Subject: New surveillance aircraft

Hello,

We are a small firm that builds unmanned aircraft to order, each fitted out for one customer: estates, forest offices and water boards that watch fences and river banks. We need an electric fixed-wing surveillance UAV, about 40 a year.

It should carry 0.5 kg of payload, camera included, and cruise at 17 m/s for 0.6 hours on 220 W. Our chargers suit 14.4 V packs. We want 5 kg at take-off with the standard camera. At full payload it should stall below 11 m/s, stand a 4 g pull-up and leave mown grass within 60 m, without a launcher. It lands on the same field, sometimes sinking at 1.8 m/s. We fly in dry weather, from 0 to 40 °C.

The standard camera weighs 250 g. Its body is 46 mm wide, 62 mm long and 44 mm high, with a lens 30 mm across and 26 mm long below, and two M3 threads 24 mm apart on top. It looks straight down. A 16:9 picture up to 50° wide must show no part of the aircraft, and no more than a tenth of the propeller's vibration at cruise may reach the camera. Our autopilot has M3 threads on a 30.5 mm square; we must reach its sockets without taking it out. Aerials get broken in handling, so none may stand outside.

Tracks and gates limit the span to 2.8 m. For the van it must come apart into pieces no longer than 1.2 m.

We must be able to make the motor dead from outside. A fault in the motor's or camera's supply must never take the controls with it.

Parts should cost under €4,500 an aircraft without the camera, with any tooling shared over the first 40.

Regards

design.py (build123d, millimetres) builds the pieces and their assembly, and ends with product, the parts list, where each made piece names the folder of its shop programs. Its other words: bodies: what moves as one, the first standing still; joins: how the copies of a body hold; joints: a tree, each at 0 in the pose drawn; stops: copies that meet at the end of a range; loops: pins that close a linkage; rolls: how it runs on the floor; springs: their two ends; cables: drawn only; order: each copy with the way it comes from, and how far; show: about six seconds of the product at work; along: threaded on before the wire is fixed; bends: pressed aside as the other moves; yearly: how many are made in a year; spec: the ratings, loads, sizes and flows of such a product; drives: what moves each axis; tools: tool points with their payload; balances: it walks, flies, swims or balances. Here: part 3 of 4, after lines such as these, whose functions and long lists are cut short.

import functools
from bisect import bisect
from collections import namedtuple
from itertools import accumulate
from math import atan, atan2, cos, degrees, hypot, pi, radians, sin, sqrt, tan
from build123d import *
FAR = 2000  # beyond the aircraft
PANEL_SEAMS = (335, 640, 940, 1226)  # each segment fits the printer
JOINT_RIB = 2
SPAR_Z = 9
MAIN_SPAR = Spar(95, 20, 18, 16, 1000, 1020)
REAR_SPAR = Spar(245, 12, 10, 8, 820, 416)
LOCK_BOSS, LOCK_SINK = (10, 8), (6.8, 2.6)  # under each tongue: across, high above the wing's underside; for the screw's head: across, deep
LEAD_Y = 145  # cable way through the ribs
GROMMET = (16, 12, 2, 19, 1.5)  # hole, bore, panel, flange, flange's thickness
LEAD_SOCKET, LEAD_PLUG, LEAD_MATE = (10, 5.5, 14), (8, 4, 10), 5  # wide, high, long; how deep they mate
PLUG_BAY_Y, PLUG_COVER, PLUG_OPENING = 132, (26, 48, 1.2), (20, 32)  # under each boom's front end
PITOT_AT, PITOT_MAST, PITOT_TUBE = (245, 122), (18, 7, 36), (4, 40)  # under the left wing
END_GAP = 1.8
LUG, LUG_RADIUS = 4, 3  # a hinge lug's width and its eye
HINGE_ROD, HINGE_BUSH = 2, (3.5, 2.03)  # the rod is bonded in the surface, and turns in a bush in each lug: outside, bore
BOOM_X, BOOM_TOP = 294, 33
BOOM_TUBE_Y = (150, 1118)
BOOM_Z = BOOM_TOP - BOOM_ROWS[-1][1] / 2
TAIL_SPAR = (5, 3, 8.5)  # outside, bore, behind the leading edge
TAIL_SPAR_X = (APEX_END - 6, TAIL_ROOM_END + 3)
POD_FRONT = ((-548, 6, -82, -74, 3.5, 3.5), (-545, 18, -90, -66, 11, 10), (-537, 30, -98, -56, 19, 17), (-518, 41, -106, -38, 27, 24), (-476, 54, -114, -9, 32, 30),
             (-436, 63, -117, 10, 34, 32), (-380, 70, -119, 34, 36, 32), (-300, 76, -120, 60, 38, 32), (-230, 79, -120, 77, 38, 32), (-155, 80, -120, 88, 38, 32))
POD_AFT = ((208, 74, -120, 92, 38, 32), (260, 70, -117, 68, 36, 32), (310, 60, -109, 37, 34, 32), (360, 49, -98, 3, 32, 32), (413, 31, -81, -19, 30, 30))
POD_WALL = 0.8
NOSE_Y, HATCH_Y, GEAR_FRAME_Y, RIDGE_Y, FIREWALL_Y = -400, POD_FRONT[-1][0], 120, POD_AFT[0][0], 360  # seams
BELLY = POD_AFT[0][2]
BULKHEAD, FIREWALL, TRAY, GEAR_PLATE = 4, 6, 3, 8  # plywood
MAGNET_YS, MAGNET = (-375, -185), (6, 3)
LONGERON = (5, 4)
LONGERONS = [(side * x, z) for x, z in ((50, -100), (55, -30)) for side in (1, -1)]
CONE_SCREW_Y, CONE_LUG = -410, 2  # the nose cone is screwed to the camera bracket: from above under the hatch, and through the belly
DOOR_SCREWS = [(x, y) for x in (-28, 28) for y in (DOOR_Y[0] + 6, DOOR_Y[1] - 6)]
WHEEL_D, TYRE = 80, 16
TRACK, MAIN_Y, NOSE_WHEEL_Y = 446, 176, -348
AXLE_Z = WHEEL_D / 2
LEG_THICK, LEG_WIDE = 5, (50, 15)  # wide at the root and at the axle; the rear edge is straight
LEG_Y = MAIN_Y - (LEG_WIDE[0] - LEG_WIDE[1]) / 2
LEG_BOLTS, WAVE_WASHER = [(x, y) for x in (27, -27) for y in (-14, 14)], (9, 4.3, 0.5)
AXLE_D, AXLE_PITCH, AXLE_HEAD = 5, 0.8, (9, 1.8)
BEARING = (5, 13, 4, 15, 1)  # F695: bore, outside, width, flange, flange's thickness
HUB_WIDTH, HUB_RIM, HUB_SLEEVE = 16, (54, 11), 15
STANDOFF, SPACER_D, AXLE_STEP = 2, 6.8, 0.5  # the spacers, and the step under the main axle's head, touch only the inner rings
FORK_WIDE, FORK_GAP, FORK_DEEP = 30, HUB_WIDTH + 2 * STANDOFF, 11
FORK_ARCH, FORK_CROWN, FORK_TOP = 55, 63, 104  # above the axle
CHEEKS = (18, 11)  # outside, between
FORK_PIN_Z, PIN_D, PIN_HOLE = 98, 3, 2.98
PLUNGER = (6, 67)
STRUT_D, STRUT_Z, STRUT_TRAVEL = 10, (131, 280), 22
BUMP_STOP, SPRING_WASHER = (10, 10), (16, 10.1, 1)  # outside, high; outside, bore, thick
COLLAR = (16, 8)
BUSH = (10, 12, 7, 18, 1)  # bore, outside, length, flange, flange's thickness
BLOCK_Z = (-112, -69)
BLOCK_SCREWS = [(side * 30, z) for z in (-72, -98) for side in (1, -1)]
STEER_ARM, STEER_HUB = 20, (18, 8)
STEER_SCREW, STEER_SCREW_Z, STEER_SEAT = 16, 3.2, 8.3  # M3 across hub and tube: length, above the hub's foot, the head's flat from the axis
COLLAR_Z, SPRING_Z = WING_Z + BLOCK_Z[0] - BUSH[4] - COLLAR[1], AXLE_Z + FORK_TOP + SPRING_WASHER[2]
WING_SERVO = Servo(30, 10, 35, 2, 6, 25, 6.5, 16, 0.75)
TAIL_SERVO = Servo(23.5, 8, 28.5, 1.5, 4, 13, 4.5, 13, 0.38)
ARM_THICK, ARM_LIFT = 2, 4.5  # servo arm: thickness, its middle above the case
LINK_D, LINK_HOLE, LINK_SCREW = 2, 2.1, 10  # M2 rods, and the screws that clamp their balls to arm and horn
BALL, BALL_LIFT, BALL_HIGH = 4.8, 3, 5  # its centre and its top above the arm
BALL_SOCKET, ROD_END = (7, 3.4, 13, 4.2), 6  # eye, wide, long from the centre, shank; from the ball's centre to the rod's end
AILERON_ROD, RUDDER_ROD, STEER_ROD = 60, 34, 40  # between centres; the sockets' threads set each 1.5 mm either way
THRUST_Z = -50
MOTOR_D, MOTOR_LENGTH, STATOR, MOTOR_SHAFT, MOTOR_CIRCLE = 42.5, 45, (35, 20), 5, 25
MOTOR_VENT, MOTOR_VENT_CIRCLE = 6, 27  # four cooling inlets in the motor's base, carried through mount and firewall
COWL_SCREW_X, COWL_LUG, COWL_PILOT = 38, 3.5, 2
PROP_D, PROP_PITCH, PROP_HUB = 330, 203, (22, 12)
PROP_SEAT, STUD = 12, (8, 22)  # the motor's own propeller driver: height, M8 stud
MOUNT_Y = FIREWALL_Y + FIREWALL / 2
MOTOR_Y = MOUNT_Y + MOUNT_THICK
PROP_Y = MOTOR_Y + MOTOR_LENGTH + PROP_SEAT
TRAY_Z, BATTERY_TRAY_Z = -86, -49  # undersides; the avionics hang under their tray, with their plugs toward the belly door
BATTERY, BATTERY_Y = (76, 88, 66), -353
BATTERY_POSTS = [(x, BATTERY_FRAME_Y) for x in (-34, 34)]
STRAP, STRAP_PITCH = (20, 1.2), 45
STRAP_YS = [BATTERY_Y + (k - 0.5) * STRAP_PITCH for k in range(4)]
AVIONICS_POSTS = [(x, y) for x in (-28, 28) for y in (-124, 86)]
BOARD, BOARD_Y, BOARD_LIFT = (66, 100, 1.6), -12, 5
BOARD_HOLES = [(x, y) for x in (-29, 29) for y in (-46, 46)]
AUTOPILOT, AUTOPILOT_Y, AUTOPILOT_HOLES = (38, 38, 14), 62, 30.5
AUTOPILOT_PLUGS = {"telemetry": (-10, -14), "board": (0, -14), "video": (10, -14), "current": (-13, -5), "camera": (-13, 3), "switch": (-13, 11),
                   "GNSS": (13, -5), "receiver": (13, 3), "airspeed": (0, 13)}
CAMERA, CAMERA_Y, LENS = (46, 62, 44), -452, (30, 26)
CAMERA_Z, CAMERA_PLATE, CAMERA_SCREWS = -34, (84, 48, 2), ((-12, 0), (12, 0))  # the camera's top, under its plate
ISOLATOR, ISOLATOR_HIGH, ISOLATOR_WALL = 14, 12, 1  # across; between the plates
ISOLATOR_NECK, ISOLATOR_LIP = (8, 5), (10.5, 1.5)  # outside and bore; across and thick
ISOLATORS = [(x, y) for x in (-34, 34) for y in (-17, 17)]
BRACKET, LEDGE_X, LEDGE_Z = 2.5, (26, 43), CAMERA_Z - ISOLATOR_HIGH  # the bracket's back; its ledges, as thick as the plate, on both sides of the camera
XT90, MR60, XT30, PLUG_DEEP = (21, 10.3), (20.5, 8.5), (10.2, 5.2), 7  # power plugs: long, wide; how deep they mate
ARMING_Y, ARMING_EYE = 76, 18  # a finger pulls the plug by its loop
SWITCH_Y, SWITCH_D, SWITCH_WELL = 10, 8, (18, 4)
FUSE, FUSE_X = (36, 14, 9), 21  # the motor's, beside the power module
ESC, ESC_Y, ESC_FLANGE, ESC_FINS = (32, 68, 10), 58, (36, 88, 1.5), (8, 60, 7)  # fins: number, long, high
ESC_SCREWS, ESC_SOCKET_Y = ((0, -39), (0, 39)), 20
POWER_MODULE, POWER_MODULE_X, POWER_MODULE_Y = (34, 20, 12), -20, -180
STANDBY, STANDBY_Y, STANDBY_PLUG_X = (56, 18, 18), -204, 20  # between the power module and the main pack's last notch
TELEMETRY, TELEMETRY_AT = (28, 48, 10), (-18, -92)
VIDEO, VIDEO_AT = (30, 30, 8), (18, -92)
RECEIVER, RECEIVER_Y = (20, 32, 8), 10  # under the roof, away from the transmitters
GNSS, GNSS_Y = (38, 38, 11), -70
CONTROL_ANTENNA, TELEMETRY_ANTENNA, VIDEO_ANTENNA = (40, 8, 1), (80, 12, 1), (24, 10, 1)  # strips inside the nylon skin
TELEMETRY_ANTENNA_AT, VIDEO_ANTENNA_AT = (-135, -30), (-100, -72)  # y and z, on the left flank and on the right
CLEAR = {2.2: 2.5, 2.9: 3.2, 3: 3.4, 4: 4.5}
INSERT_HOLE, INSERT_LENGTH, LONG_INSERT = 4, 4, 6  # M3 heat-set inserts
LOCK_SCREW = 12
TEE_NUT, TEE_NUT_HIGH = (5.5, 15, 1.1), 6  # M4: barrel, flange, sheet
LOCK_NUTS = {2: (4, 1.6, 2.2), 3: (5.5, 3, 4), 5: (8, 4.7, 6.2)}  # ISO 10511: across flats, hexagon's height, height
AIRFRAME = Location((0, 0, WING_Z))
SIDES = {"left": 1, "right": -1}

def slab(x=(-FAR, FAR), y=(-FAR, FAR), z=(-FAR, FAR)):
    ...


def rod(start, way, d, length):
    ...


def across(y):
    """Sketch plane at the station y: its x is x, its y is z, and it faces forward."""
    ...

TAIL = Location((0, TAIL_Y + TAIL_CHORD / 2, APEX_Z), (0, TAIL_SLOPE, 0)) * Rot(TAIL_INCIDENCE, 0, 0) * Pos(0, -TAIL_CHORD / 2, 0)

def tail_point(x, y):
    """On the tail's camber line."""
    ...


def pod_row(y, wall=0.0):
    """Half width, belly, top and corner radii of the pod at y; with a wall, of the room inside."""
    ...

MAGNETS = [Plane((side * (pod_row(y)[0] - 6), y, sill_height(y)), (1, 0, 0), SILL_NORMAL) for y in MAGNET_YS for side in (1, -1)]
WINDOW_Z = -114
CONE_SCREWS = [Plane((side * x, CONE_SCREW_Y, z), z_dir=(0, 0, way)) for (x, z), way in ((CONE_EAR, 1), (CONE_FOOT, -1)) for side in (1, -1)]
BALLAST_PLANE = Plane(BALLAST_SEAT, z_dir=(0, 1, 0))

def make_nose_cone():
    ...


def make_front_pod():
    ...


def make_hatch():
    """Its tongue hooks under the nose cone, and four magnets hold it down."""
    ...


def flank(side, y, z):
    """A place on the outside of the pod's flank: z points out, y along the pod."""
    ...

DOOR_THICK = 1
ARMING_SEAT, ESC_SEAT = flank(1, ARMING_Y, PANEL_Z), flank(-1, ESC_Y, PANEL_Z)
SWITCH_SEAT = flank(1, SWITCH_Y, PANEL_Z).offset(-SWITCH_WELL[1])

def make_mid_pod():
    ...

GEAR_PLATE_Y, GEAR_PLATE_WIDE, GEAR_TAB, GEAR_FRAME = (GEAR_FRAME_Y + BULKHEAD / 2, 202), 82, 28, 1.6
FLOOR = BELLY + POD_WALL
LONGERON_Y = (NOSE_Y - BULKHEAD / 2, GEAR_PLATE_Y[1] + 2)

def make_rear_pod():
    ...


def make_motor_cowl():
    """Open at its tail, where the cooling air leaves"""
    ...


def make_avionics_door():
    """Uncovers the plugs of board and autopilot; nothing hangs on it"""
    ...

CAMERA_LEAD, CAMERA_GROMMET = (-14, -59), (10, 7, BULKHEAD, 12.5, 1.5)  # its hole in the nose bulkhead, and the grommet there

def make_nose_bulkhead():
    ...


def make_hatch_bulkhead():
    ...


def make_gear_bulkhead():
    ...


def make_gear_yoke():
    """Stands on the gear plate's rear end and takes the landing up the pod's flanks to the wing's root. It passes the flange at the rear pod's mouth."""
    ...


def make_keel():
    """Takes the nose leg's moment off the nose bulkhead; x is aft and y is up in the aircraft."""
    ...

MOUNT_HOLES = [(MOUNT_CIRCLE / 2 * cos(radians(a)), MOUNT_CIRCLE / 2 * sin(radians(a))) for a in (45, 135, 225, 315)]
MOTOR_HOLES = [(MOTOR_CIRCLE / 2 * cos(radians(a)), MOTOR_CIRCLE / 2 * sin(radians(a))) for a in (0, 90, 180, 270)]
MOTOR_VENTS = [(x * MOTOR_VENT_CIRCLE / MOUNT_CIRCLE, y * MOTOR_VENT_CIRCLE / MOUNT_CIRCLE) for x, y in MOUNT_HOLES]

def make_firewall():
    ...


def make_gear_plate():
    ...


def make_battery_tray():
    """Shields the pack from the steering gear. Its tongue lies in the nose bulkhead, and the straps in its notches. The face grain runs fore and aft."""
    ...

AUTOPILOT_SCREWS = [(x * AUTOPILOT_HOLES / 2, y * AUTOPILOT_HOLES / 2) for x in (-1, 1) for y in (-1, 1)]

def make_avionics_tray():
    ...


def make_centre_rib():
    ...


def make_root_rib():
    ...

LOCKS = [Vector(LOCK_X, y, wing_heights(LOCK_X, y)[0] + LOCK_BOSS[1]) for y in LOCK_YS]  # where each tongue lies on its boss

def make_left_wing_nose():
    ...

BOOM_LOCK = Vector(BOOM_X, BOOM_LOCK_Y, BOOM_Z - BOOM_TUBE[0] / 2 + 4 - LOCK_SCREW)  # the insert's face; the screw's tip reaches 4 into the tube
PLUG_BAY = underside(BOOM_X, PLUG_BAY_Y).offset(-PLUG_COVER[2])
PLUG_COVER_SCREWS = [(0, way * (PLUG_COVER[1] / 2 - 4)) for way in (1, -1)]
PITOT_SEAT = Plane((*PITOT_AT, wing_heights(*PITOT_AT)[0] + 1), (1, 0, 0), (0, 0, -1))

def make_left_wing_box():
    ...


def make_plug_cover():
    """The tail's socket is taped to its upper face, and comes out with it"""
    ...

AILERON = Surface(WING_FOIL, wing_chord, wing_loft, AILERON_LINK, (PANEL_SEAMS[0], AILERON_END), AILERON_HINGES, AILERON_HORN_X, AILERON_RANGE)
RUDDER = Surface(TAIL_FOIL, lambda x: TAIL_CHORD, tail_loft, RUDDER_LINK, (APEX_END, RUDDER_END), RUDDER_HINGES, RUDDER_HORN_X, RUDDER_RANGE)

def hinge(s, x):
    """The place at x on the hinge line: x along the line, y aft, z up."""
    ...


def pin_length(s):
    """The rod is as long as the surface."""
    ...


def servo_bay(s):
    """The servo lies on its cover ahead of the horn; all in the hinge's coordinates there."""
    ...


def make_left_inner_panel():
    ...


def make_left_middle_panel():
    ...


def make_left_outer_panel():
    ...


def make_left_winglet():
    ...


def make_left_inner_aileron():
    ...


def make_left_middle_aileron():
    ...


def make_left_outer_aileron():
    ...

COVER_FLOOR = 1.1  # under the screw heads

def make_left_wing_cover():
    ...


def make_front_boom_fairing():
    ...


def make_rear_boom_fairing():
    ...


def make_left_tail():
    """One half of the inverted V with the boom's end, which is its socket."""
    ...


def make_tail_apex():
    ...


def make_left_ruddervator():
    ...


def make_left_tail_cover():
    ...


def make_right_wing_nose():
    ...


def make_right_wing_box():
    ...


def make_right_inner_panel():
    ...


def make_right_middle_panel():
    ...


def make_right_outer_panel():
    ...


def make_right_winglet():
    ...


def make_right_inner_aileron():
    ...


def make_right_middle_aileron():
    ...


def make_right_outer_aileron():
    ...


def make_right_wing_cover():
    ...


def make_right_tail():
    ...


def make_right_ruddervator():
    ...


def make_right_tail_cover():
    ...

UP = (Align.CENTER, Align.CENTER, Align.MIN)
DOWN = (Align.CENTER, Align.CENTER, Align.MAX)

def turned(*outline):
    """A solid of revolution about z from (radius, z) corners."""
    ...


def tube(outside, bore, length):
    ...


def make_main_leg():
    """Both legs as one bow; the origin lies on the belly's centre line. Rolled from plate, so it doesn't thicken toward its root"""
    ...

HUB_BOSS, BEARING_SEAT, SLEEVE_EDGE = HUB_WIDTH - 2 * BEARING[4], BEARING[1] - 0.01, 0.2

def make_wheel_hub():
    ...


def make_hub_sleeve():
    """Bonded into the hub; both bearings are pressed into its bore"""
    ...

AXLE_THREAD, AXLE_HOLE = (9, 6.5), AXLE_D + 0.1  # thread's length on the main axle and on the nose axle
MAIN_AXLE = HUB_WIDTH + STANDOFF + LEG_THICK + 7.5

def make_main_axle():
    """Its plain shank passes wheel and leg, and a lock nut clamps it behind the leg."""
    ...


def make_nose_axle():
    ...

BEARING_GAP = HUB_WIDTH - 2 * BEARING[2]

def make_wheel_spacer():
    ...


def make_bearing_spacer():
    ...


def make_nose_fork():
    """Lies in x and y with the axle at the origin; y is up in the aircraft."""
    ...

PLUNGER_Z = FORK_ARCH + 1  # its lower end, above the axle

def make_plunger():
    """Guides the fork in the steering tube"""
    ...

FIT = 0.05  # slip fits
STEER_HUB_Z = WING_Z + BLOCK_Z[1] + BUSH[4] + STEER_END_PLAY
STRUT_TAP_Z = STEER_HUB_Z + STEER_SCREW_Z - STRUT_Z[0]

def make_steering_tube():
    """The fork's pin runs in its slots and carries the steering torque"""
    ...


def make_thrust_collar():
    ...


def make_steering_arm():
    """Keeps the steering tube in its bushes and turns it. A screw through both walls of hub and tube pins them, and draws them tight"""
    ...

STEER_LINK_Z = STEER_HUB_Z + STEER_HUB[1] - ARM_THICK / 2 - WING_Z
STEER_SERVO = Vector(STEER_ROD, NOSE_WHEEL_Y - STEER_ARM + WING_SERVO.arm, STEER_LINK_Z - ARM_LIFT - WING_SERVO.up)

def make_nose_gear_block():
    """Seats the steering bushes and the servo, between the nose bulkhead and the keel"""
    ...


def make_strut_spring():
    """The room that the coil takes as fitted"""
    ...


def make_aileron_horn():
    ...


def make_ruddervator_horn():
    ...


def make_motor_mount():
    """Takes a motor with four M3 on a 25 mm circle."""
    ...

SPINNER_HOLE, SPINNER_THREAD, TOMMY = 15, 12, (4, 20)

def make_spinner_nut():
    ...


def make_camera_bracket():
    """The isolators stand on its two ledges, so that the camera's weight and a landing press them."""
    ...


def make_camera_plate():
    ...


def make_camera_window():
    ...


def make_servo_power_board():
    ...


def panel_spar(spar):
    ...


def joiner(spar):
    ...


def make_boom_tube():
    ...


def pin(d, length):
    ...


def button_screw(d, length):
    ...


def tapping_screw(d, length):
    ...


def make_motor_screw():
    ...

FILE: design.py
def make_link_screw():
    r = LINK_D / 2
    with BuildPart() as part:
        add(turned((0, -LINK_SCREW), (0.76 * r, -LINK_SCREW), (r, 0.24 - LINK_SCREW), (r, 0), (1.9, 0), (1.9, 1.8), (1.7, 2), (0, 2)))
        with BuildSketch(Plane.XY.offset(2)):
            RegularPolygon(0.75, 6, major_radius=False)
        extrude(amount=-1, mode=Mode.SUBTRACT)
    return part.part


def lock_nut(d):
    flats, hexagon, high = LOCK_NUTS[d]
    with BuildPart() as nut:
        with BuildSketch():
            RegularPolygon(flats / 2, 6, major_radius=False)
        extrude(amount=hexagon)
        Cylinder(0.46 * flats, high, align=UP)
        Hole(d / 2)
    return nut.part


def insert(d, length):
    return turned((d / 2, 0), (d / 2 + 0.5, 0), (d / 2 + 0.5, -length), (d / 2, -length))


def make_tee_nut():
    """Without its four prongs, which sink into the wood"""
    barrel, flange, sheet = TEE_NUT
    return turned((2, sheet), (flange / 2, sheet), (flange / 2, 0), (barrel / 2, 0), (barrel / 2, sheet - TEE_NUT_HIGH), (2, sheet - TEE_NUT_HIGH))


# ================================================================ Bought: ball links
def make_link_socket():
    """The ball's centre is the origin; the tapped shank points along x."""
    eye, wide, long, shank = BALL_SOCKET
    with BuildPart() as socket:
        Cylinder(eye / 2, wide)
        add(rod((eye / 2 - 0.9, 0, 0), (1, 0, 0), shank, long - eye / 2 + 0.9))
        Sphere(BALL / 2 + 0.01, mode=Mode.SUBTRACT)
        add(rod((ROD_END - 2, 0, 0), (1, 0, 0), LINK_D, long), mode=Mode.SUBTRACT)
    return socket.part


def make_link_ball():
    with BuildPart() as ball:
        Sphere(BALL / 2)
        add(slab(z=(-FAR, BALL_HIGH - BALL_LIFT)), mode=Mode.INTERSECT)
        add(turned((0, -BALL_LIFT), (2.1, -BALL_LIFT), (2.1, 0.5 - BALL_LIFT), (1.5, 0.8 - BALL_LIFT), (1.5, 0), (0, 0)))
        Hole(LINK_HOLE / 2)
    return ball.part


def pushrod(centres):
    """Threaded rod, from z = 0 down."""
    r, length = LINK_D / 2, centres - 2 * ROD_END
    return turned((0, -length), (0.76 * r, -length), (r, 0.24 - length), (r, 0), (0, 0))


# ================================================================ Bought: wheels and bearings
def make_tyre():
    with BuildPart() as tyre:
        Torus((WHEEL_D - TYRE) / 2, TYRE / 2)
    return tyre.part


def ball_track(radius, ball):
    middle = -BEARING[2] / 2
    return [(radius, middle - ball), (radius + 0.8 * ball, middle - 0.4 * ball), (radius + 0.8 * ball, middle + 0.4 * ball), (radius, middle + ball)]


RING_FACES = (3.6, 5.6)  # radii to which the inner ring's face reaches, and from which the outer ring's; the seals lie sunk between them


def make_bearing_outer_ring():
    """With its seals."""
    _, outside, width, flange, lip = BEARING
    bore, face = RING_FACES[0] + 0.05, RING_FACES[1]
    return turned((bore, -0.3), (face, -0.3), (face, 0), (flange / 2, 0), (flange / 2, -lip), (outside / 2, -lip), (outside / 2, -width), (face, -width), (face, 0.3 - width), (bore, 0.3 - width),
                  *ball_track(bore, 1))


def make_bearing_inner_ring():
    """With its balls as one ring"""
    bore, _, width, *_ = BEARING
    return turned((bore / 2, -width), (RING_FACES[0], -width), *ball_track(RING_FACES[0], 1), (RING_FACES[0], 0), (bore / 2, 0))

def make_steering_bush():
    bore, outside, length, flange, lip = BUSH
    return turned((bore / 2 + 0.01, lip), (flange / 2, lip), (flange / 2, 0), (outside / 2, 0), (outside / 2, lip - length), (bore / 2 + 0.01, lip - length))


def make_grommet(size=GROMMET):
    """The panel reaches down from z = 0."""
    hole, bore, panel, flange, lip = size
    with BuildPart() as grommet:
        with Locations((0, 0, lip / 2), (0, 0, -panel - lip / 2)):
            Cylinder(flange / 2, lip)
        fillet(grommet.edges().filter_by(GeomType.CIRCLE), 0.4 * lip)
        Cylinder(hole / 2, panel, align=DOWN)
        Hole(bore / 2)
    return grommet.part


# ================================================================ Bought: drives
def servo_case(servo):
    """The ears' underside lies on z = 0 and the output's axis is z; the longer end lies toward -x."""
    middle = servo.axis - servo.length / 2
    with BuildPart() as case:
        with Locations((middle, 0, -servo.down)):
            Box(servo.length, servo.thick, servo.up + servo.down, align=UP)
        fillet(case.edges().filter_by(Axis.Z), 0.6)
        with BuildSketch():
            with Locations((middle, 0)):
                RectangleRounded(servo.pitch + 4.6, servo.thick - 1, 1)
                with GridLocations(servo.pitch, 1, 2, 1):
                    Circle(CLEAR[2.2] / 2 - 0.1, mode=Mode.SUBTRACT)
        extrude(amount=servo.ear)
        with Locations((0, 0, servo.up)):
            Cylinder(servo.thick / 2 - 0.4, 1, align=UP)
        with Locations((0, 0, servo.up + 1)):
            Hole(2.05, 4)
    return case.part


def servo_output(servo):
    """The splined shaft with its arm, which points along x."""
    top = servo.up + ARM_LIFT + ARM_THICK / 2
    with BuildPart() as output:
        add(turned((0, servo.up - 2.9), (2, servo.up - 2.9), (2, servo.up + 1.2), (3, servo.up + 1.2), (3, top), (1.9, top), (1.9, top + 1), (0, top + 1)))
        with BuildSketch(Plane.XY.offset(top)):
            Polygon((0, -2.9), (servo.arm, -2.5), (servo.arm, 2.5), (0, 2.9), align=None)
            with Locations((servo.arm, 0)):
                Circle(2.5)
                Circle(LINK_HOLE / 2, mode=Mode.SUBTRACT)
        extrude(amount=-ARM_THICK)
    return output.part


MOTOR_BASE = 7


def make_motor_stator():
    """Base, bearing tube and twelve wound teeth; the mounting face is z = 0."""
    d, stack = STATOR
    middle = (MOTOR_BASE + MOTOR_LENGTH - 4) / 2
    with BuildPart() as stator:
        with Locations((0, 0, middle)):
            Cylinder(d / 2, stack)
            Cylinder(d / 2 - 1.5, stack + 9)
            with PolarLocations(0.42 * d, 12):
                Box(0.3 * d, 1.4, MOTOR_LENGTH, mode=Mode.SUBTRACT)
        add(turned((0, 0), (MOTOR_D / 2 - 4, 0), (MOTOR_D / 2, 4), (MOTOR_D / 2, MOTOR_BASE), (7, MOTOR_BASE), (7, MOTOR_LENGTH - 4.2), (0, MOTOR_LENGTH - 4.2)))
        with Locations(*MOTOR_HOLES):
            Cylinder(1.5, MOTOR_BASE, align=UP, mode=Mode.SUBTRACT)
        with Locations(*MOTOR_VENTS):
            Cylinder(MOTOR_VENT / 2, MOTOR_BASE, align=UP, mode=Mode.SUBTRACT)
        Hole(MOTOR_SHAFT / 2 + 0.02)
    return stator.part


def make_motor_bell():
    """The magnets' ring with its spoked end, the shaft, and the propeller's seat and stud."""
    r, shaft, end, seat = MOTOR_D / 2, MOTOR_SHAFT / 2, MOTOR_LENGTH, MOTOR_LENGTH + PROP_SEAT
    with BuildPart() as bell:
        add(turned((0, -2.2), (4, -2.2), (4, -0.2), (shaft, -0.2), (shaft, end - 4), (STATOR[0] / 2 + 0.3, end - 4), (STATOR[0] / 2 + 0.3, MOTOR_BASE + 0.5), (r, MOTOR_BASE + 0.5),
                   (r, end - 3), (r - 3, end), (7, end), (7, seat - 6), (PROP_HUB[0] / 2, seat - 2), (PROP_HUB[0] / 2, seat),
                   (STUD[0] / 2, seat), (STUD[0] / 2, seat + STUD[1]), (0, seat + STUD[1])))
        with Locations((0, 0, end)):
            with PolarLocations(13, 6):
                Cylinder(3.8, 4, align=DOWN, mode=Mode.SUBTRACT)
    return bell.part


BLADE = ((6, 14, 7), (25, 19, 6), (50, 27, 4.2), (80, 29, 3.2), (110, 26, 2.5), (140, 19, 1.8), (158, 11, 1.3), (PROP_D / 2, 4, 0.9))  # radius, chord, thickness


def make_propeller():
    """Blades along x. It turns right-handed about z and drives the air toward +z."""
    def section(r, chord, thick):
        pitch = min(degrees(atan(PROP_PITCH / (2 * pi * r))), 8 + 0.8 * r)
        plane = Plane((r, 0, PROP_HUB[1] / 2), (0, cos(radians(pitch)), -sin(radians(pitch))), (1, 0, 0))
        nose, back, face, tail = (plane.from_local_coords(p) for p in ((chord / 2, 0.2), (0, -0.7 * thick), (0, 0.3 * thick), (-chord / 2, 0.2)))
        edge = plane.y_dir * -0.4
        return Wire([Edge.make_spline([nose, face, tail]), Edge.make_line(tail, tail + edge), Edge.make_spline([tail + edge, back, nose + edge]), Edge.make_line(nose + edge, nose)])

    blade = Solid.make_loft([section(*row) for row in BLADE])
    with BuildPart() as propeller:
        Cylinder(PROP_HUB[0] / 2, PROP_HUB[1], align=UP, rotation=(0, 0, 90))
        add([blade, blade.rotate(Axis.Z, 180)])
        Hole(STUD[0] / 2 + FIT)
    return propeller.part


# ================================================================ Bought: electrics and payload
def case(size, corner=2):
    with BuildPart() as part:
        with BuildSketch():
            RectangleRounded(*size[:2], corner)
        extrude(amount=size[2])
        chamfer(part.edges().group_by(Axis.Z)[-1], 0.6)
    return part.part


def make_battery():
    with BuildPart() as pack:
        Box(*BATTERY, align=UP)
        fillet(pack.edges().filter_by(Axis.Y), 4)
    return pack.part


def make_battery_strap():
    wide, thick = STRAP
    with BuildPart() as strap:
        with BuildSketch(Plane.XZ):
            with Locations((0, (BATTERY[2] - TRAY) / 2)):
                RectangleRounded(BATTERY[0] + 0.2 + 2 * thick, BATTERY[2] + TRAY + 2 * thick, thick + 0.1)
                RectangleRounded(BATTERY[0] + 0.2, BATTERY[2] + TRAY, 0.1, mode=Mode.SUBTRACT)
        extrude(amount=wide / 2, both=True)
    return strap.part


def keyed(size, grow=0.0):
    """A plug's outline, long along y: two corners are cut, so that it fits one way only."""
    long, wide = size[0] / 2 + grow, size[1] / 2 + grow
    cut = size[1] / 4
    with BuildSketch() as outline:
        Polygon((-wide, -long), (wide, -long), (wide, long - cut), (wide - cut, long), (cut - wide, long), (-wide, long - cut), align=None)
    return outline.sketch


ESC_SOCKETS = [Plane((0, way * ESC_SOCKET_Y, -ESC[2]), (0, 1, 0), (0, 0, -1)).location for way in (1, -1)]  # supply, motor


def make_speed_controller():
    """Hangs in the pod's flank by its heat sink's flange, at z = 0, with the fins in the airstream and both sockets inside."""
    count, long, high = ESC_FINS
    with BuildPart() as controller:
        with BuildSketch():
            RectangleRounded(*ESC[:2], 2)
        extrude(amount=-ESC[2])
        with BuildSketch():
            RectangleRounded(*ESC_FLANGE[:2], 6)
            with Locations(*ESC_SCREWS):
                Circle(CLEAR[2.9] / 2, mode=Mode.SUBTRACT)
        extrude(amount=ESC_FLANGE[2])
        with Locations((0, 0, ESC_FLANGE[2])):
            with GridLocations(ESC[0] / count, 1, count, 1):
                Box(1, long, high, align=UP)
        for size, place in zip((XT90, MR60), ESC_SOCKETS):
            extrude(keyed(size, -0.9).moved(place), amount=-PLUG_DEEP, mode=Mode.SUBTRACT)
    return controller.part


def make_arming_socket():
    with BuildPart() as socket:
        Box(XT90[1] + 4, XT90[0] + 6, 1.5, align=UP)
        Box(XT90[1], XT90[0], 14, align=DOWN)
        extrude(keyed(XT90, -0.9).moved(Location((0, 0, 1.5))), amount=-PLUG_DEEP, mode=Mode.SUBTRACT)
    return socket.part


PLUG_BODY = 9


def power_plug(size):
    with BuildPart() as plug:
        extrude(keyed(size), amount=PLUG_BODY)
        extrude(keyed(size, -0.87), amount=-PLUG_DEEP + 0.2)
    return plug.part


def make_arming_plug():
    """The loop bridges its two pins, and is its handle."""
    with BuildPart() as plug:
        add(power_plug(XT90))
        with BuildSketch(Plane.YZ):
            with Locations((0, PLUG_BODY + ARMING_EYE / 2 + 0.5)):
                Circle(ARMING_EYE / 2 + 4)
                Circle(ARMING_EYE / 2, mode=Mode.SUBTRACT)
        extrude(amount=2, both=True)
    return plug.part


def make_power_module():
    with BuildPart() as module:
        add(case(POWER_MODULE))
        extrude(keyed(XT90, -0.9).moved(Location((0, 0, POWER_MODULE[2]), (0, 0, 90))), amount=-PLUG_DEEP, mode=Mode.SUBTRACT)
    return module.part


def make_standby_pack():
    """Feeds the controls while a short pulls the main pack down"""
    with BuildPart() as pack:
        add(case(STANDBY))
        extrude(keyed(XT30, -0.9).moved(Location((STANDBY_PLUG_X, 0, STANDBY[2]))), amount=-PLUG_DEEP, mode=Mode.SUBTRACT)
    return pack.part


def make_safety_switch():
    return turned((0, -13), (SWITCH_D / 2, -13), (SWITCH_D / 2, 0), (5.5, 0), (5.5, 1.5), (2.8, 1.5), (2.8, 3.5), (0, 3.5))


def make_autopilot():
    """Stands on four damped feet, 30.5 mm square, M3."""
    with BuildPart() as autopilot:
        add(case((*AUTOPILOT[:2], AUTOPILOT[2] - 4), 4).moved(Location((0, 0, 4))))
        with Locations(*AUTOPILOT_SCREWS):
            Cylinder(3.2, 4, align=UP)
            Cylinder(1.5, 7, align=UP, mode=Mode.SUBTRACT)
        with Locations(*[(x, y, AUTOPILOT[2]) for x, y in AUTOPILOT_PLUGS.values()]):  # its sockets
            Box(7, 4.5, 3, align=DOWN, mode=Mode.SUBTRACT)
    return autopilot.part


def make_pitot():
    """The flange bears at z = 0; the mast, with the sensor in it, points along z and the tube along y."""
    (long, thick, high), (d, reach) = PITOT_MAST, PITOT_TUBE
    with BuildPart() as pitot:
        for grow, depth in ((3, 1), (0, -3), (0, high)):
            with BuildSketch():
                SlotOverall(long + grow, thick + grow, rotation=90)
            extrude(amount=depth)
        add(rod((0, 0, high - d), (0, 1, 0), d, reach))
        add(rod((0, reach, high - d), (0, -1, 0), 1.5, 10), mode=Mode.SUBTRACT)
    return pitot.part


def antenna(size):
    with BuildPart() as strip:
        Box(*size, align=UP)
    return strip.part


def make_camera():
    """Hangs from z = 0 and looks down."""
    with BuildPart() as camera:
        Box(*CAMERA, align=DOWN)
        fillet(camera.edges().filter_by(Axis.Z), 4)
        with Locations((0, 0, -CAMERA[2])):
            Cylinder(LENS[0] / 2, LENS[1], align=DOWN)
        with Locations((0, 0, -CAMERA[2] - LENS[1])):
            Cylinder(LENS[0] / 2 - 3, 1.5, align=UP, mode=Mode.SUBTRACT)
        with Locations(*CAMERA_SCREWS):
            Hole(1.5, 6)
    return camera.part


def make_isolator():
    """A hollow ball about the origin, with a neck at each end that is buttoned into a plate."""
    (neck, bore), (lip, thick), seat = ISOLATOR_NECK, ISOLATOR_LIP, ISOLATOR_HIGH / 2
    far = seat + CAMERA_PLATE[2]
    with BuildPart() as isolator:
        with BuildSketch(Plane.XZ):
            Circle(ISOLATOR / 2)
            Rectangle(lip, ISOLATOR_HIGH)
            Rectangle(ISOLATOR, ISOLATOR_HIGH, mode=Mode.INTERSECT)
            Rectangle(neck, 2 * far)
            with Locations((0, far + thick / 2), (0, -far - thick / 2)):
                RectangleRounded(lip, thick, 0.4 * thick)
            Circle(ISOLATOR / 2 - ISOLATOR_WALL, mode=Mode.SUBTRACT)
            with Locations((bore / 2, 0)):
                Rectangle(ISOLATOR, 4 * far, align=(Align.MIN, Align.CENTER), mode=Mode.INTERSECT)
        revolve(axis=Axis.Z)
    return isolator.part


def make_lead_socket():
    """Its face is z = 0, and its broad side lies along y."""
    wide, high, long = LEAD_SOCKET
    with BuildPart() as socket:
        Box(high, wide, long, align=DOWN)
        extrude(keyed(LEAD_PLUG, -0.02), amount=-LEAD_MATE, mode=Mode.SUBTRACT)
    return socket.part


def make_lead_plug():
    """Without its latch"""
    with BuildPart() as plug:
        extrude(keyed(LEAD_PLUG).moved(Location((0, 0, -LEAD_MATE))), amount=LEAD_PLUG[2])
    return plug.part


# ================================================================ Places
X, Y, Z = Vector(1, 0, 0), Vector(0, 1, 0), Vector(0, 0, 1)


def at(origin, z=Z, x=None):
    return Plane(origin, x_dir=x, z_dir=z).location


def on(place, side=1):
    """A place given from the wing datum on the left, in the room and on that side."""
    plane = Plane(place)
    origin, x, z = (Vector(side * v.X, v.Y, v.Z) for v in (plane.origin, plane.x_dir, plane.z_dir))
    return AIRFRAME * at(origin, z, x)


def both(place):
    return [on(place, side) for side in (1, -1)]


Link = namedtuple("Link", "case output rod balls screws nuts servo_screws")
Control = namedtuple("Control", "hinge link horn pin bushes cover_screws plug")


def link(frame, side, servo, axis, up, long_end, arm_pin, far_pin):
    """Servo and pushrod, whose balls are screwed to arm and horn; axis is the output's place at the ears, up its direction."""
    def ends(lift, z):
        return [on(frame * at(p + up * lift, z, run * way), side) for p, way in ((arm_pin, 1), (far_pin, -1))]

    middle, run, face = axis + long_end * (servo.length / 2 - servo.axis), (far_pin - arm_pin).normalized(), ARM_THICK / 2
    arm = arm_pin - axis - up * (arm_pin - axis).dot(up)
    return Link(on(frame * at(axis, up, -long_end), side), on(frame * at(axis, up, arm), side), on(frame * at(arm_pin + up * (face + BALL_LIFT) + run * ROD_END, -run), side),
                ends(face + BALL_LIFT, up), ends(face + BALL_HIGH, up), ends(-face, -up),
                [on(frame * at(middle + long_end * (way * servo.pitch / 2) + up * servo.ear, up), side) for way in (-1, 1)])


def control(s, base, side):
    frame, bay, up = base * hinge(s, s.horn_x), servo_bay(s), X * s.link.way
    return Control(on(frame, side), link(frame, side, s.link.servo, bay.axis, up, Y, bay.arm_pin, bay.horn_pin), on(frame * at(bay.horn_pin, Z, Y), side),
                   on(base * hinge(s, s.span[0]) * at((END_GAP, 0, 0), X), side), [on(base * hinge(s, x) * at((-LUG / 2, 0, 0), X), side) for x in s.hinges],
                   [on(frame * at((x, y, s.link.seat - COVER_FLOOR), -Z), side) for x, y in bay.screws], on(frame * at(bay.socket, up, Z), side))


CONTROLS = {f"{name} {kind}": control(s, base, side) for kind, s, base in (("aileron", AILERON, Location()), ("ruddervator", RUDDER, TAIL)) for name, side in SIDES.items()}
AILERONS, RUDDERS = list(CONTROLS.values())[:2], list(CONTROLS.values())[2:]
STEER_PIN = Vector(0, NOSE_WHEEL_Y - STEER_ARM, STEER_LINK_Z)
STEERING = link(Location(), 1, WING_SERVO, STEER_SERVO, Z, -X, STEER_PIN + X * STEER_ROD, STEER_PIN)
LINKS = {**{name: c.link for name, c in CONTROLS.items()}, "steering": STEERING}
WING_LINKS, TAIL_LINKS = [c.link for c in AILERONS] + [STEERING], [c.link for c in RUDDERS]

WHEELS = [at((TRACK / 2, MAIN_Y, AXLE_Z), X), at((-TRACK / 2, MAIN_Y, AXLE_Z), -X), at((0, NOSE_WHEEL_Y, AXLE_Z), X)]
HUB_FACES = [wheel * at((0, 0, way * HUB_WIDTH / 2), Z * way) for wheel in WHEELS for way in (1, -1)]
FORK = at((0, NOSE_WHEEL_Y, AXLE_Z), -Y, X)
LEG_FIXINGS = [(x, LEG_Y + y) for x, y in LEG_BOLTS]
LOCK_INSERTS = [on(at(seat, -Z), side) for side in (1, -1) for seat in (*LOCKS, BOOM_LOCK)]
LOCK_HEADS = [on(at(seat, -Z), side) for side in (1, -1) for seat in (*(lock + Z * (LOCK_SINK[1] - LOCK_BOSS[1]) for lock in LOCKS), BOOM_LOCK)]
ROOT_PLUG, TAIL_PLUG = at((PANEL_SEAMS[0], LEAD_Y, SPAR_Z), X, Z), PLUG_BAY.location * at((0, -3, -LEAD_SOCKET[1] / 2), -Y, Z)
LEAD_PLUGS = both(ROOT_PLUG) + both(TAIL_PLUG) + [c.plug for c in CONTROLS.values()]
BATTERY_DECK, BATTERY_BACK = BATTERY_TRAY_Z + TRAY, BATTERY_Y + BATTERY[1] / 2
PACK_LEAD_Z = BATTERY_DECK + BATTERY[2] - 14
ROOF_SLOPE = (POD_AFT[0][3] - POD_FRONT[-1][3]) / (RIDGE_Y - HATCH_Y)
ESC_PLUGS = [ESC_SEAT.location * socket for socket in ESC_SOCKETS]
SPAR_KINDS = (MAIN_SPAR, REAR_SPAR)


def under_tray(x, y, drop=0.0, z=Z):
    """A place on the avionics tray, as seen through the belly door: z points down."""
    return at((0, 0, TRAY_Z), -Z, -X) * at((x, y, drop), z, X)


def under_roof(x, y, along=X):
    normal = Vector(0, ROOF_SLOPE, -1).normalized()
    return at((x, y, pod_row(y, POD_WALL)[2]), normal, along - normal * along.dot(normal))


def inside_flank(side, y, z):
    return flank(side, y, z).location * at((0, 0, -POD_WALL), -Z, X)


CONTROL_ANTENNAS = [under_roof(0, RECEIVER_Y + 45), under_roof(28, RECEIVER_Y - 15, Y)]  # square to each other
TELEMETRY_STRIP, VIDEO_STRIP = inside_flank(1, *TELEMETRY_ANTENNA_AT), inside_flank(-1, *VIDEO_ANTENNA_AT)


def strut(z):
    return Location((0, NOSE_WHEEL_Y, z))


def thrust(y, x=0, z=0, way=1):
    return on(at((x, y, THRUST_Z + z), Y * way, X))


def along_spar(spar, x, side=1):
    return on(at((x, spar.y, SPAR_Z), X, Z), side)


if __name__ == "__main__":
    short_screw, long_screw, small_screw, tray_screw = button_screw(3, 6), button_screw(3, LOCK_SCREW), tapping_screw(2.2, 6.5), tapping_screw(2.9, 9.5)
    m3_insert, magnet = insert(3, INSERT_LENGTH), pin(*MAGNET)

    def copies(piece, places):
        return [place * piece for place in places]

    assembly = Compound(children=[
        AIRFRAME * make_rear_pod(),  # Rear pod-1
        AIRFRAME * make_mid_pod(),  # Mid pod-1
        AIRFRAME * make_front_pod(),  # Front pod-1
        AIRFRAME * make_nose_cone(),  # Nose cone-1
        AIRFRAME * make_motor_cowl(),  # Motor cowl-1
        AIRFRAME * make_hatch(),  # Hatch-1
        on(at((0, 0, BELLY))) * make_avionics_door(),  # Avionics door-1
        on(across(NOSE_Y + BULKHEAD / 2).location) * make_nose_bulkhead(),  # Nose bulkhead-1
        on(across(HATCH_Y + BULKHEAD / 2).location) * make_hatch_bulkhead(),  # Hatch bulkhead-1
        on(across(GEAR_FRAME_Y + BULKHEAD / 2).location) * make_gear_bulkhead(),  # Gear bulkhead-1
        on(across(MOUNT_Y).location) * make_firewall(),  # Firewall-1
        on(at((0, 0, FLOOR))) * make_gear_plate(),  # Gear plate-1
        on(across(GEAR_PLATE_Y[1]).location) * make_gear_yoke(),  # Gear yoke-1
        on(at((-BULKHEAD / 2, 0, 0), X, Y)) * make_keel(),  # Keel-1
        on(at((0, 0, BATTERY_TRAY_Z))) * make_battery_tray(),  # Battery tray-1
        on(at((0, 0, TRAY_Z))) * make_avionics_tray(),  # Avionics tray-1
        *copies(tube(*LONGERON, LONGERON_Y[1] - LONGERON_Y[0]), [on(at((x, LONGERON_Y[0], z), Y)) for x, z in LONGERONS]),  # Longeron
        *copies(magnet, [on(place.location * Location((0, 0, -MAGNET[1]))) for place in MAGNETS]),  # Sill magnet
        *copies(magnet, [on(place.location) for place in MAGNETS]),  # Hatch magnet
        *copies(m3_insert, [on(place.location) for place in CONE_SCREWS]),  # Nose insert
        *copies(short_screw, [on(place.offset(CONE_LUG).location) for place in CONE_SCREWS]),  # Nose screw
        on(BALLAST_PLANE.location) * insert(4, LONG_INSERT),  # Ballast insert-1
        *copies(m3_insert, [on(at((x, y, BELLY + DOOR_THICK), -Z)) for x, y in DOOR_SCREWS]),  # Door insert
        *copies(short_screw, [on(at((x, y, BELLY), -Z)) for x, y in DOOR_SCREWS]),  # Door screw
        *copies(tray_screw, [on(under_tray(x, y)) for x, y in AVIONICS_POSTS] + [on(at((x, y, BATTERY_DECK))) for x, y in BATTERY_POSTS]),  # Tray screw
        *copies(tray_screw, [thrust(MOUNT_Y + COWL_LUG, side * COWL_SCREW_X) for side in (1, -1)]),  # Cowl screw

        AIRFRAME * make_left_wing_box(),  # Left wing box-1
        AIRFRAME * make_right_wing_box(),  # Right wing box-1
        AIRFRAME * make_left_wing_nose(),  # Left wing nose-1
        AIRFRAME * make_right_wing_nose(),  # Right wing nose-1
        AIRFRAME * make_left_inner_panel(),  # Left inner panel-1
        AIRFRAME * make_right_inner_panel(),  # Right inner panel-1
        AIRFRAME * make_left_middle_panel(),  # Left middle panel-1
        AIRFRAME * make_right_middle_panel(),  # Right middle panel-1
        AIRFRAME * make_left_outer_panel(),  # Left outer panel-1
        AIRFRAME * make_right_outer_panel(),  # Right outer panel-1
        AIRFRAME * make_left_winglet(),  # Left winglet-1
        AIRFRAME * make_right_winglet(),  # Right winglet-1
        AIRFRAME * make_left_inner_aileron(),  # Left inner aileron-1
        AIRFRAME * make_right_inner_aileron(),  # Right inner aileron-1
        AIRFRAME * make_left_middle_aileron(),  # Left middle aileron-1
        AIRFRAME * make_right_middle_aileron(),  # Right middle aileron-1
        AIRFRAME * make_left_outer_aileron(),  # Left outer aileron-1
        AIRFRAME * make_right_outer_aileron(),  # Right outer aileron-1
        AIRFRAME * make_left_wing_cover(),  # Left wing cover-1
        AIRFRAME * make_right_wing_cover(),  # Right wing cover-1
        *copies(make_centre_rib(), [on(at((side * (PANEL_SEAMS[0] - JOINT_RIB / 2) - JOINT_RIB / 2, 0, 0), X, Y)) for side in (1, -1)]),  # Centre rib
        *copies(make_root_rib(), [on(at((side * (PANEL_SEAMS[0] + JOINT_RIB / 2) - JOINT_RIB / 2, 0, 0), X, Y)) for side in (1, -1)]),  # Root rib
        *copies(make_plug_cover(), both(PLUG_BAY.location)),  # Plug cover
        *copies(small_screw, [on(PLUG_BAY.location * at((x, y, PLUG_COVER[2])), side) for side in (1, -1) for x, y in PLUG_COVER_SCREWS]),  # Plug cover screw
        on(PITOT_SEAT.location) * make_pitot(),  # Pitot-1
        along_spar(MAIN_SPAR, -MAIN_SPAR.length / 2) * joiner(MAIN_SPAR),  # Main joiner-1
        along_spar(REAR_SPAR, -REAR_SPAR.length / 2) * joiner(REAR_SPAR),  # Rear joiner-1
        *copies(panel_spar(MAIN_SPAR), [along_spar(MAIN_SPAR, PANEL_SEAMS[0], side) for side in (1, -1)]),  # Main spar
        *copies(panel_spar(REAR_SPAR), [along_spar(REAR_SPAR, PANEL_SEAMS[0], side) for side in (1, -1)]),  # Rear spar
        *copies(m3_insert, LOCK_INSERTS),  # Lock insert
        *copies(long_screw, LOCK_HEADS),  # Lock screw
        *copies(pin(HINGE_ROD, pin_length(AILERON)), [c.pin for c in AILERONS]),  # Aileron hinge rod

        *copies(make_boom_tube(), both(at((BOOM_X, BOOM_TUBE_Y[0], BOOM_Z), Y, Z))),  # Boom tube
        *copies(make_front_boom_fairing(), [on(at((side * BOOM_X, 0, 0))) for side in (1, -1)]),  # Front boom fairing
        *copies(make_rear_boom_fairing(), [on(at((side * BOOM_X, 0, 0))) for side in (1, -1)]),  # Rear boom fairing
        AIRFRAME * make_left_tail(),  # Left tail-1
        AIRFRAME * make_right_tail(),  # Right tail-1
        AIRFRAME * make_tail_apex(),  # Tail apex-1
        AIRFRAME * make_left_ruddervator(),  # Left ruddervator-1
        AIRFRAME * make_right_ruddervator(),  # Right ruddervator-1
        AIRFRAME * make_left_tail_cover(),  # Left tail cover-1
        AIRFRAME * make_right_tail_cover(),  # Right tail cover-1
        *copies(tube(*TAIL_SPAR[:2], TAIL_SPAR_X[1] - TAIL_SPAR_X[0]), both(TAIL * at(tail_point(TAIL_SPAR_X[0], TAIL_SPAR[2]), X))),  # Tail spar
        *copies(pin(HINGE_ROD, pin_length(RUDDER)), [c.pin for c in RUDDERS]),  # Ruddervator hinge rod
        *copies(tube(*HINGE_BUSH, LUG), [place for c in CONTROLS.values() for place in c.bushes]),  # Hinge bush

        *copies(servo_case(WING_SERVO), [k.case for k in WING_LINKS]),  # Wing servo
        *copies(servo_output(WING_SERVO), [k.output for k in WING_LINKS]),  # Wing servo arm
        *copies(servo_case(TAIL_SERVO), [k.case for k in TAIL_LINKS]),  # Tail servo
        *copies(servo_output(TAIL_SERVO), [k.output for k in TAIL_LINKS]),  # Tail servo arm
        *copies(pushrod(AILERON_ROD), [c.link.rod for c in AILERONS]),  # Aileron pushrod
        *copies(pushrod(RUDDER_ROD), [c.link.rod for c in RUDDERS]),  # Ruddervator pushrod
        STEERING.rod * pushrod(STEER_ROD),  # Steering pushrod-1
        *copies(make_link_socket(), [place for k in LINKS.values() for place in k.balls]),  # Link socket
        *copies(make_link_ball(), [place for k in LINKS.values() for place in k.balls]),  # Link ball
        *copies(make_link_screw(), [place for k in LINKS.values() for place in k.screws]),  # Link screw
        *copies(lock_nut(LINK_D), [place for k in LINKS.values() for place in k.nuts]),  # Link nut
        *copies(make_aileron_horn(), [c.horn for c in AILERONS]),  # Aileron horn
        *copies(make_ruddervator_horn(), [c.horn for c in RUDDERS]),  # Ruddervator horn
        *copies(small_screw, [place for k in LINKS.values() for place in k.servo_screws]),  # Servo screw
        *copies(small_screw, [place for c in CONTROLS.values() for place in c.cover_screws]),  # Cover screw
        *copies(make_lead_socket(), LEAD_PLUGS),  # Lead socket
        *copies(make_lead_plug(), LEAD_PLUGS),  # Lead plug
        *copies(make_grommet(), both(flank(1, LEAD_Y, SPAR_Z).offset(GROMMET[2] - POD_WALL).location)),  # Grommet

        on(at((0, LEG_Y, BELLY))) * make_main_leg(),  # Main leg-1
        *copies(button_screw(4, 16), [on(at((x, y, BELLY - LEG_THICK - WAVE_WASHER[2]), -Z)) for x, y in LEG_FIXINGS]),  # Leg bolt
        *copies(tube(*WAVE_WASHER), [on(at((x, y, BELLY - LEG_THICK), -Z)) for x, y in LEG_FIXINGS]),  # Leg spring washer
        *copies(make_tee_nut(), [on(at((x, y, FLOOR + GEAR_PLATE))) for x, y in LEG_FIXINGS]),  # Gear tee nut
        *copies(make_main_axle(), HUB_FACES[0:4:2]),  # Main axle
        *copies(lock_nut(AXLE_D), [face * Location((0, 0, STANDOFF + LEG_THICK)) for face in HUB_FACES[1:4:2]]),  # Axle nut
        WHEELS[2] * Location((0, 0, FORK_WIDE / 2)) * make_nose_axle(),  # Nose axle-1
        *copies(make_wheel_hub(), WHEELS),  # Wheel hub
        *copies(make_hub_sleeve(), [wheel * Location((0, 0, -HUB_BOSS / 2)) for wheel in WHEELS]),  # Hub sleeve
        *copies(make_tyre(), WHEELS),  # Tyre
        *copies(make_bearing_outer_ring(), HUB_FACES),  # Bearing outer ring
        *copies(make_bearing_inner_ring(), HUB_FACES),  # Bearing inner ring
        *copies(make_bearing_spacer(), [wheel * Location((0, 0, -BEARING_GAP / 2)) for wheel in WHEELS]),  # Bearing spacer
        *copies(make_wheel_spacer(), HUB_FACES[1:4:2] + HUB_FACES[4:]),  # Wheel spacer
        FORK * make_nose_fork(),  # Nose fork-1
        strut(AXLE_Z + PLUNGER_Z) * make_plunger(),  # Plunger-1

        at((-CHEEKS[0] / 2, NOSE_WHEEL_Y, AXLE_Z + FORK_PIN_Z), X) * pin(PIN_D, CHEEKS[0]),  # Fork pin-1
        strut(AXLE_Z + FORK_CROWN) * tube(BUMP_STOP[0], PLUNGER[0], BUMP_STOP[1]),  # Bump stop-1
        strut(AXLE_Z + FORK_TOP) * tube(*SPRING_WASHER),  # Spring washer-1
        strut(SPRING_Z) * make_strut_spring(),  # Strut spring-1
        strut(STRUT_Z[0]) * make_steering_tube(),  # Steering tube-1
        strut(COLLAR_Z) * make_thrust_collar(),  # Thrust collar-1
        at((-COLLAR[0] / 2, NOSE_WHEEL_Y, COLLAR_Z + COLLAR[1] / 2), X) * pin(PIN_D, COLLAR[0]),  # Collar pin-1
        strut(STEER_HUB_Z) * make_steering_arm(),  # Steering arm-1
        at((0, NOSE_WHEEL_Y + STEER_SEAT, STEER_HUB_Z + STEER_SCREW_Z), Y) * button_screw(3, STEER_SCREW),  # Steering screw-1
        AIRFRAME * make_nose_gear_block(),  # Nose gear block-1
        *copies(make_steering_bush(), [on(at((0, NOSE_WHEEL_Y, z), Z * way)) for z, way in zip(BLOCK_Z, (-1, 1))]),  # Steering bush
        *copies(insert(3, LONG_INSERT), [on(at((x, NOSE_Y + BULKHEAD / 2, z), -Y)) for x, z in BLOCK_SCREWS]),  # Block insert
        *copies(long_screw, [on(at((x, NOSE_Y - BULKHEAD / 2 - BRACKET, z), -Y)) for x, z in BLOCK_SCREWS]),  # Block screw

        thrust(MOUNT_Y) * make_motor_mount(),  # Motor mount-1
        *copies(make_tee_nut(), [thrust(MOUNT_Y - FIREWALL, x, z, -1) for x, z in MOUNT_HOLES]),  # Firewall tee nut
        *copies(button_screw(4, 10), [thrust(MOTOR_Y, x, z) for x, z in MOUNT_HOLES]),  # Mount screw
        *copies(make_motor_screw(), [thrust(MOUNT_Y, x, z, -1) for x, z in MOTOR_HOLES]),  # Motor screw
        thrust(MOTOR_Y) * make_motor_stator(),  # Motor stator-1
        thrust(MOTOR_Y) * make_motor_bell(),  # Motor bell-1
        thrust(PROP_Y) * make_propeller(),  # Propeller-1
        thrust(PROP_Y + PROP_HUB[1]) * make_spinner_nut(),  # Spinner nut-1
        on(ESC_SEAT.location) * make_speed_controller(),  # Speed controller-1
        *copies(tray_screw, [on(ESC_SEAT.location * at((x, y, ESC_FLANGE[2]))) for x, y in ESC_SCREWS]),  # Controller screw
        on(ESC_PLUGS[0]) * power_plug(XT90),  # Controller plug-1
        on(ESC_PLUGS[1]) * power_plug(MR60),  # Motor plug-1

        on(at((0, BATTERY_Y, BATTERY_DECK))) * make_battery(),  # Battery-1
        *copies(make_battery_strap(), [on(at((0, y, BATTERY_DECK))) for y in STRAP_YS[:2]]),  # Battery strap
        on(at((POWER_MODULE_X, POWER_MODULE_Y, BATTERY_DECK))) * make_power_module(),  # Power module-1
        on(at((POWER_MODULE_X, POWER_MODULE_Y, BATTERY_DECK + POWER_MODULE[2]), Z, Y)) * power_plug(XT90),  # Battery plug-1
        on(at((FUSE_X, POWER_MODULE_Y, BATTERY_DECK))) * case(FUSE),  # Main fuse-1
        on(at((0, STANDBY_Y, BATTERY_DECK))) * make_standby_pack(),  # Standby pack-1
        on(at((STANDBY_PLUG_X, STANDBY_Y, BATTERY_DECK + STANDBY[2]))) * power_plug(XT30),  # Standby plug-1
        on(ARMING_SEAT.location) * make_arming_socket(),  # Arming socket-1
        on(ARMING_SEAT.offset(1.5).location) * make_arming_plug(),  # Arming plug-1
        on(SWITCH_SEAT.location) * make_safety_switch(),  # Safety switch-1
        on(under_tray(0, BOARD_Y, BOARD_LIFT)) * make_servo_power_board(),  # Servo power board-1
        *copies(tube(6, 3.2, BOARD_LIFT), [on(under_tray(x, BOARD_Y + y)) for x, y in BOARD_HOLES]),  # Board spacer
        *copies(button_screw(3, 16), [on(under_tray(x, BOARD_Y + y, BOARD_LIFT + BOARD[2])) for x, y in BOARD_HOLES]),  # Board screw
        *copies(lock_nut(3), [on(under_tray(x, BOARD_Y + y, -TRAY, -Z)) for x, y in BOARD_HOLES]),  # Board nut
        on(under_tray(0, AUTOPILOT_Y)) * make_autopilot(),  # Autopilot-1
        *copies(short_screw, [on(under_tray(x, AUTOPILOT_Y + y, -TRAY, -Z)) for x, y in AUTOPILOT_SCREWS]),  # Autopilot screw
        on(under_tray(*TELEMETRY_AT)) * case(TELEMETRY),  # Telemetry radio-1
        on(under_tray(*VIDEO_AT)) * case(VIDEO),  # Video transmitter-1
        on(under_roof(0, RECEIVER_Y)) * case(RECEIVER),  # Receiver-1
        on(under_roof(0, GNSS_Y)) * case(GNSS, 8),  # GNSS receiver-1
        *copies(antenna(CONTROL_ANTENNA), [on(place) for place in CONTROL_ANTENNAS]),  # Control antenna
        on(TELEMETRY_STRIP) * antenna(TELEMETRY_ANTENNA),  # Telemetry antenna-1
        on(VIDEO_STRIP) * antenna(VIDEO_ANTENNA),  # Video antenna-1
        on(at((CAMERA_LEAD[0], NOSE_Y - BULKHEAD / 2, CAMERA_LEAD[1]), -Y)) * make_grommet(CAMERA_GROMMET),  # Camera grommet-1
        AIRFRAME * make_camera_bracket(),  # Camera bracket-1
        on(at((0, CAMERA_Y, CAMERA_Z))) * make_camera_plate(),  # Camera plate-1
        on(at((0, CAMERA_Y, CAMERA_Z))) * make_camera(),  # Camera-1
        on(at((0, CAMERA_Y, WINDOW_Z))) * make_camera_window(),  # Camera window-1
        *copies(make_isolator(), [on(at((x, CAMERA_Y + y, LEDGE_Z + ISOLATOR_HIGH / 2))) for x, y in ISOLATORS]),  # Isolator
        *copies(short_screw, [on(at((x, CAMERA_Y + y, CAMERA_Z + CAMERA_PLATE[2]))) for x, y in CAMERA_SCREWS]),  # Camera screw
    ])


# ================================================================ Product
def xyz(v):
    return [round(c, 4) for c in Vector(v)]


def named(piece, *numbers):
    return [f"{piece}-{n}" for n in numbers or (1,)]


def four(piece, group=0):
    return named(piece, *range(4 * group + 1, 4 * group + 5))


def two(piece, group=0):
    return named(piece, 2 * group + 1, 2 * group + 2)


def made(name, material, finish, **more):
    return {name: {"folder": name.lower().replace(" ", "_"), "material": material, "finish": finish, **more}}


def thread(d, pitch, start, end, male=False):
    return {"male": male, "d": d, "pitch": pitch, "from": list(start), "to": list(end)}


def carbon(outside, bore, length, drilled=""):
    kind = f"tube {outside} x {bore}" if bore else f"rod {outside}"
    return {"bought": f"carbon fibre {kind} x {round(length)}{drilled}", "material": "carbon fibre", "finish": "black plastic", "grams": round(pi / 4 * (outside ** 2 - bore ** 2) * length * 0.00155, 1)}


def unit(name, grams, finish="black plastic", material="ABS", **more):
    return {"bought": name, "material": material, "finish": finish, "grams": grams, **more}


GREY, DARK, STEEL_BLUE = "#b4b4b4 paint", "#484848 paint", "#78838b paint"
ALUMINIUM, SPRING_ALUMINIUM, AXLE_STEEL = "aluminium 6061-T6", "aluminium 7075-T6", "alloy steel 42CrMo4"
WING_SERVO_NAME = "digital wing servo 10 mm, 6 V 1.5 A, metal gears 300:1, potentiometer, 0.75 N m"
TAIL_SERVO_NAME = "digital wing servo 8 mm, 6 V 0.8 A, metal gears 300:1, potentiometer, 0.38 N m"
MOTOR_NAME = "brushless outrunner motor 3520, 770 KV, 14.8 V 55 A 800 W, 14 magnets, two shielded ball bearings"
BEARING_NAME = "flanged ball bearing F695-2RS 5 x 13 x 4"
BALL_LINK_NAME = "ball link M2, ball 4.8 with its foot, bore 2"
TEE_NUT_THREAD = thread(4, 0.7, (0, 0, TEE_NUT[2] - TEE_NUT_HIGH), (0, 0, TEE_NUT[2]))

pieces = {}
for name in ("Rear pod", "Mid pod", "Front pod", "Nose cone", "Motor cowl", "Avionics door", "Plug cover", "Front boom fairing", "Rear boom fairing", "Tail apex"):
    pieces |= made(name, "PA12", GREY)
for hand in ("Left", "Right"):
    for name in ("wing box", "wing nose", "inner panel", "middle panel", "outer panel", "winglet", "wing cover", "tail", "ruddervator", "tail cover"):
        pieces |= made(f"{hand} {name}", "PA12", GREY)
    for name in ("inner aileron", "middle aileron", "outer aileron"):
        pieces |= made(f"{hand} {name}", "PA12", DARK)
for name in ("Nose bulkhead", "Hatch bulkhead", "Gear bulkhead", "Firewall", "Gear plate", "Gear yoke", "Keel", "Battery tray", "Avionics tray", "Centre rib", "Root rib"):
    pieces |= made(name, "plywood", "plywood")
for name in ("Wheel hub", "Nose gear block", "Camera bracket"):
    pieces |= made(name, "PA12", "black plastic")
for name in ("Wheel spacer", "Bearing spacer"):
    pieces |= made(name, "stainless steel 303", "stainless steel")
for name in ("Aileron horn", "Ruddervator horn", "Camera plate", "Motor mount", "Thrust collar", "Steering arm", "Hub sleeve"):
    pieces |= made(name, ALUMINIUM, "black anodised")
pieces |= made("Hatch", "PA12", DARK) | made("Main leg", SPRING_ALUMINIUM, STEEL_BLUE) | made("Camera window", "acrylic", "clear")
pieces |= made("Servo power board", "FR4", "green plastic") | made("Strut spring", "spring steel", "blackened steel")
pieces |= made("Plunger", "stainless steel 420", "stainless steel")
pieces |= made("Steering tube", SPRING_ALUMINIUM, "black anodised", threads=[thread(3, 0.5, (0, STRUT_D / 2, STRUT_TAP_Z), (0, -STRUT_D / 2, STRUT_TAP_Z))])
pieces |= made("Main axle", AXLE_STEEL, "zinc steel", threads=[thread(AXLE_D, AXLE_PITCH, (0, 0, AXLE_THREAD[0] - MAIN_AXLE), (0, 0, -MAIN_AXLE), True)])
pieces |= made("Nose axle", AXLE_STEEL, "zinc steel", threads=[thread(AXLE_D, AXLE_PITCH, (0, 0, AXLE_THREAD[1] - FORK_WIDE), (0, 0, -FORK_WIDE), True)])
pieces |= made("Nose fork", ALUMINIUM, "grey anodised", threads=[thread(AXLE_D, AXLE_PITCH, (-FORK_GAP / 2, 0, 0), (-FORK_WIDE / 2, 0, 0))])
pieces |= made("Spinner nut", ALUMINIUM, "black anodised", threads=[thread(STUD[0], 1.25, (0, 0, 0), (0, 0, SPINNER_THREAD))])
for names, standard in ((("Lock screw", "Block screw"), f"ISO7380 M3x{LOCK_SCREW}"), (("Nose screw", "Door screw", "Autopilot screw", "Camera screw"), "ISO7380 M3x6"),
                        (("Nose insert", "Door insert", "Lock insert"), f"INSERT M3x{INSERT_LENGTH}"), (("Tray screw", "Cowl screw", "Controller screw"), "TAPPING 2.9x9.5"),
                        (("Servo screw", "Cover screw", "Plug cover screw"), "TAPPING 2.2x6.5"), (("Sill magnet", "Hatch magnet"), "MAGNET 6x3")):
    pieces |= {name: {"bought": standard} for name in names}
for name, centres in (("Aileron", AILERON_ROD), ("Ruddervator", RUDDER_ROD), ("Steering", STEER_ROD)):
    pieces[f"{name} pushrod"] = {"bought": f"ROD M{LINK_D}x{centres - 2 * ROD_END}"}
pieces |= {
    "Leg bolt": {"bought": "ISO7380 M4x16"},
    "Leg spring washer": {"bought": "DIN137 M4"},
    "Axle nut": {"bought": f"ISO10511 M{AXLE_D}"},
    "Link screw": {"bought": f"ISO4762 M{LINK_D}x{LINK_SCREW}"},
    "Link nut": {"bought": f"ISO10511 M{LINK_D}"},
    "Ballast insert": {"bought": f"INSERT M4x{LONG_INSERT}"},
    "Mount screw": {"bought": "ISO7380 M4x10"},
    "Motor screw": {"bought": "ISO10642 M3x8"},
    "Board screw": {"bought": "ISO7380 M3x16"},
    "Board nut": {"bought": "ISO10511 M3"},
    "Steering screw": {"bought": f"ISO7380 M3x{STEER_SCREW}"},
    "Block insert": {"bought": f"INSERT M3x{LONG_INSERT}"},
    "Fork pin": {"bought": f"ISO2338 {PIN_D}x{CHEEKS[0]}"},
    "Collar pin": {"bought": f"ISO2338 {PIN_D}x{COLLAR[0]}"},
    "Gear tee nut": unit("tee nut M4 x 6, four prongs, steel", 1.8, "zinc steel", "mild steel", threads=[TEE_NUT_THREAD]),
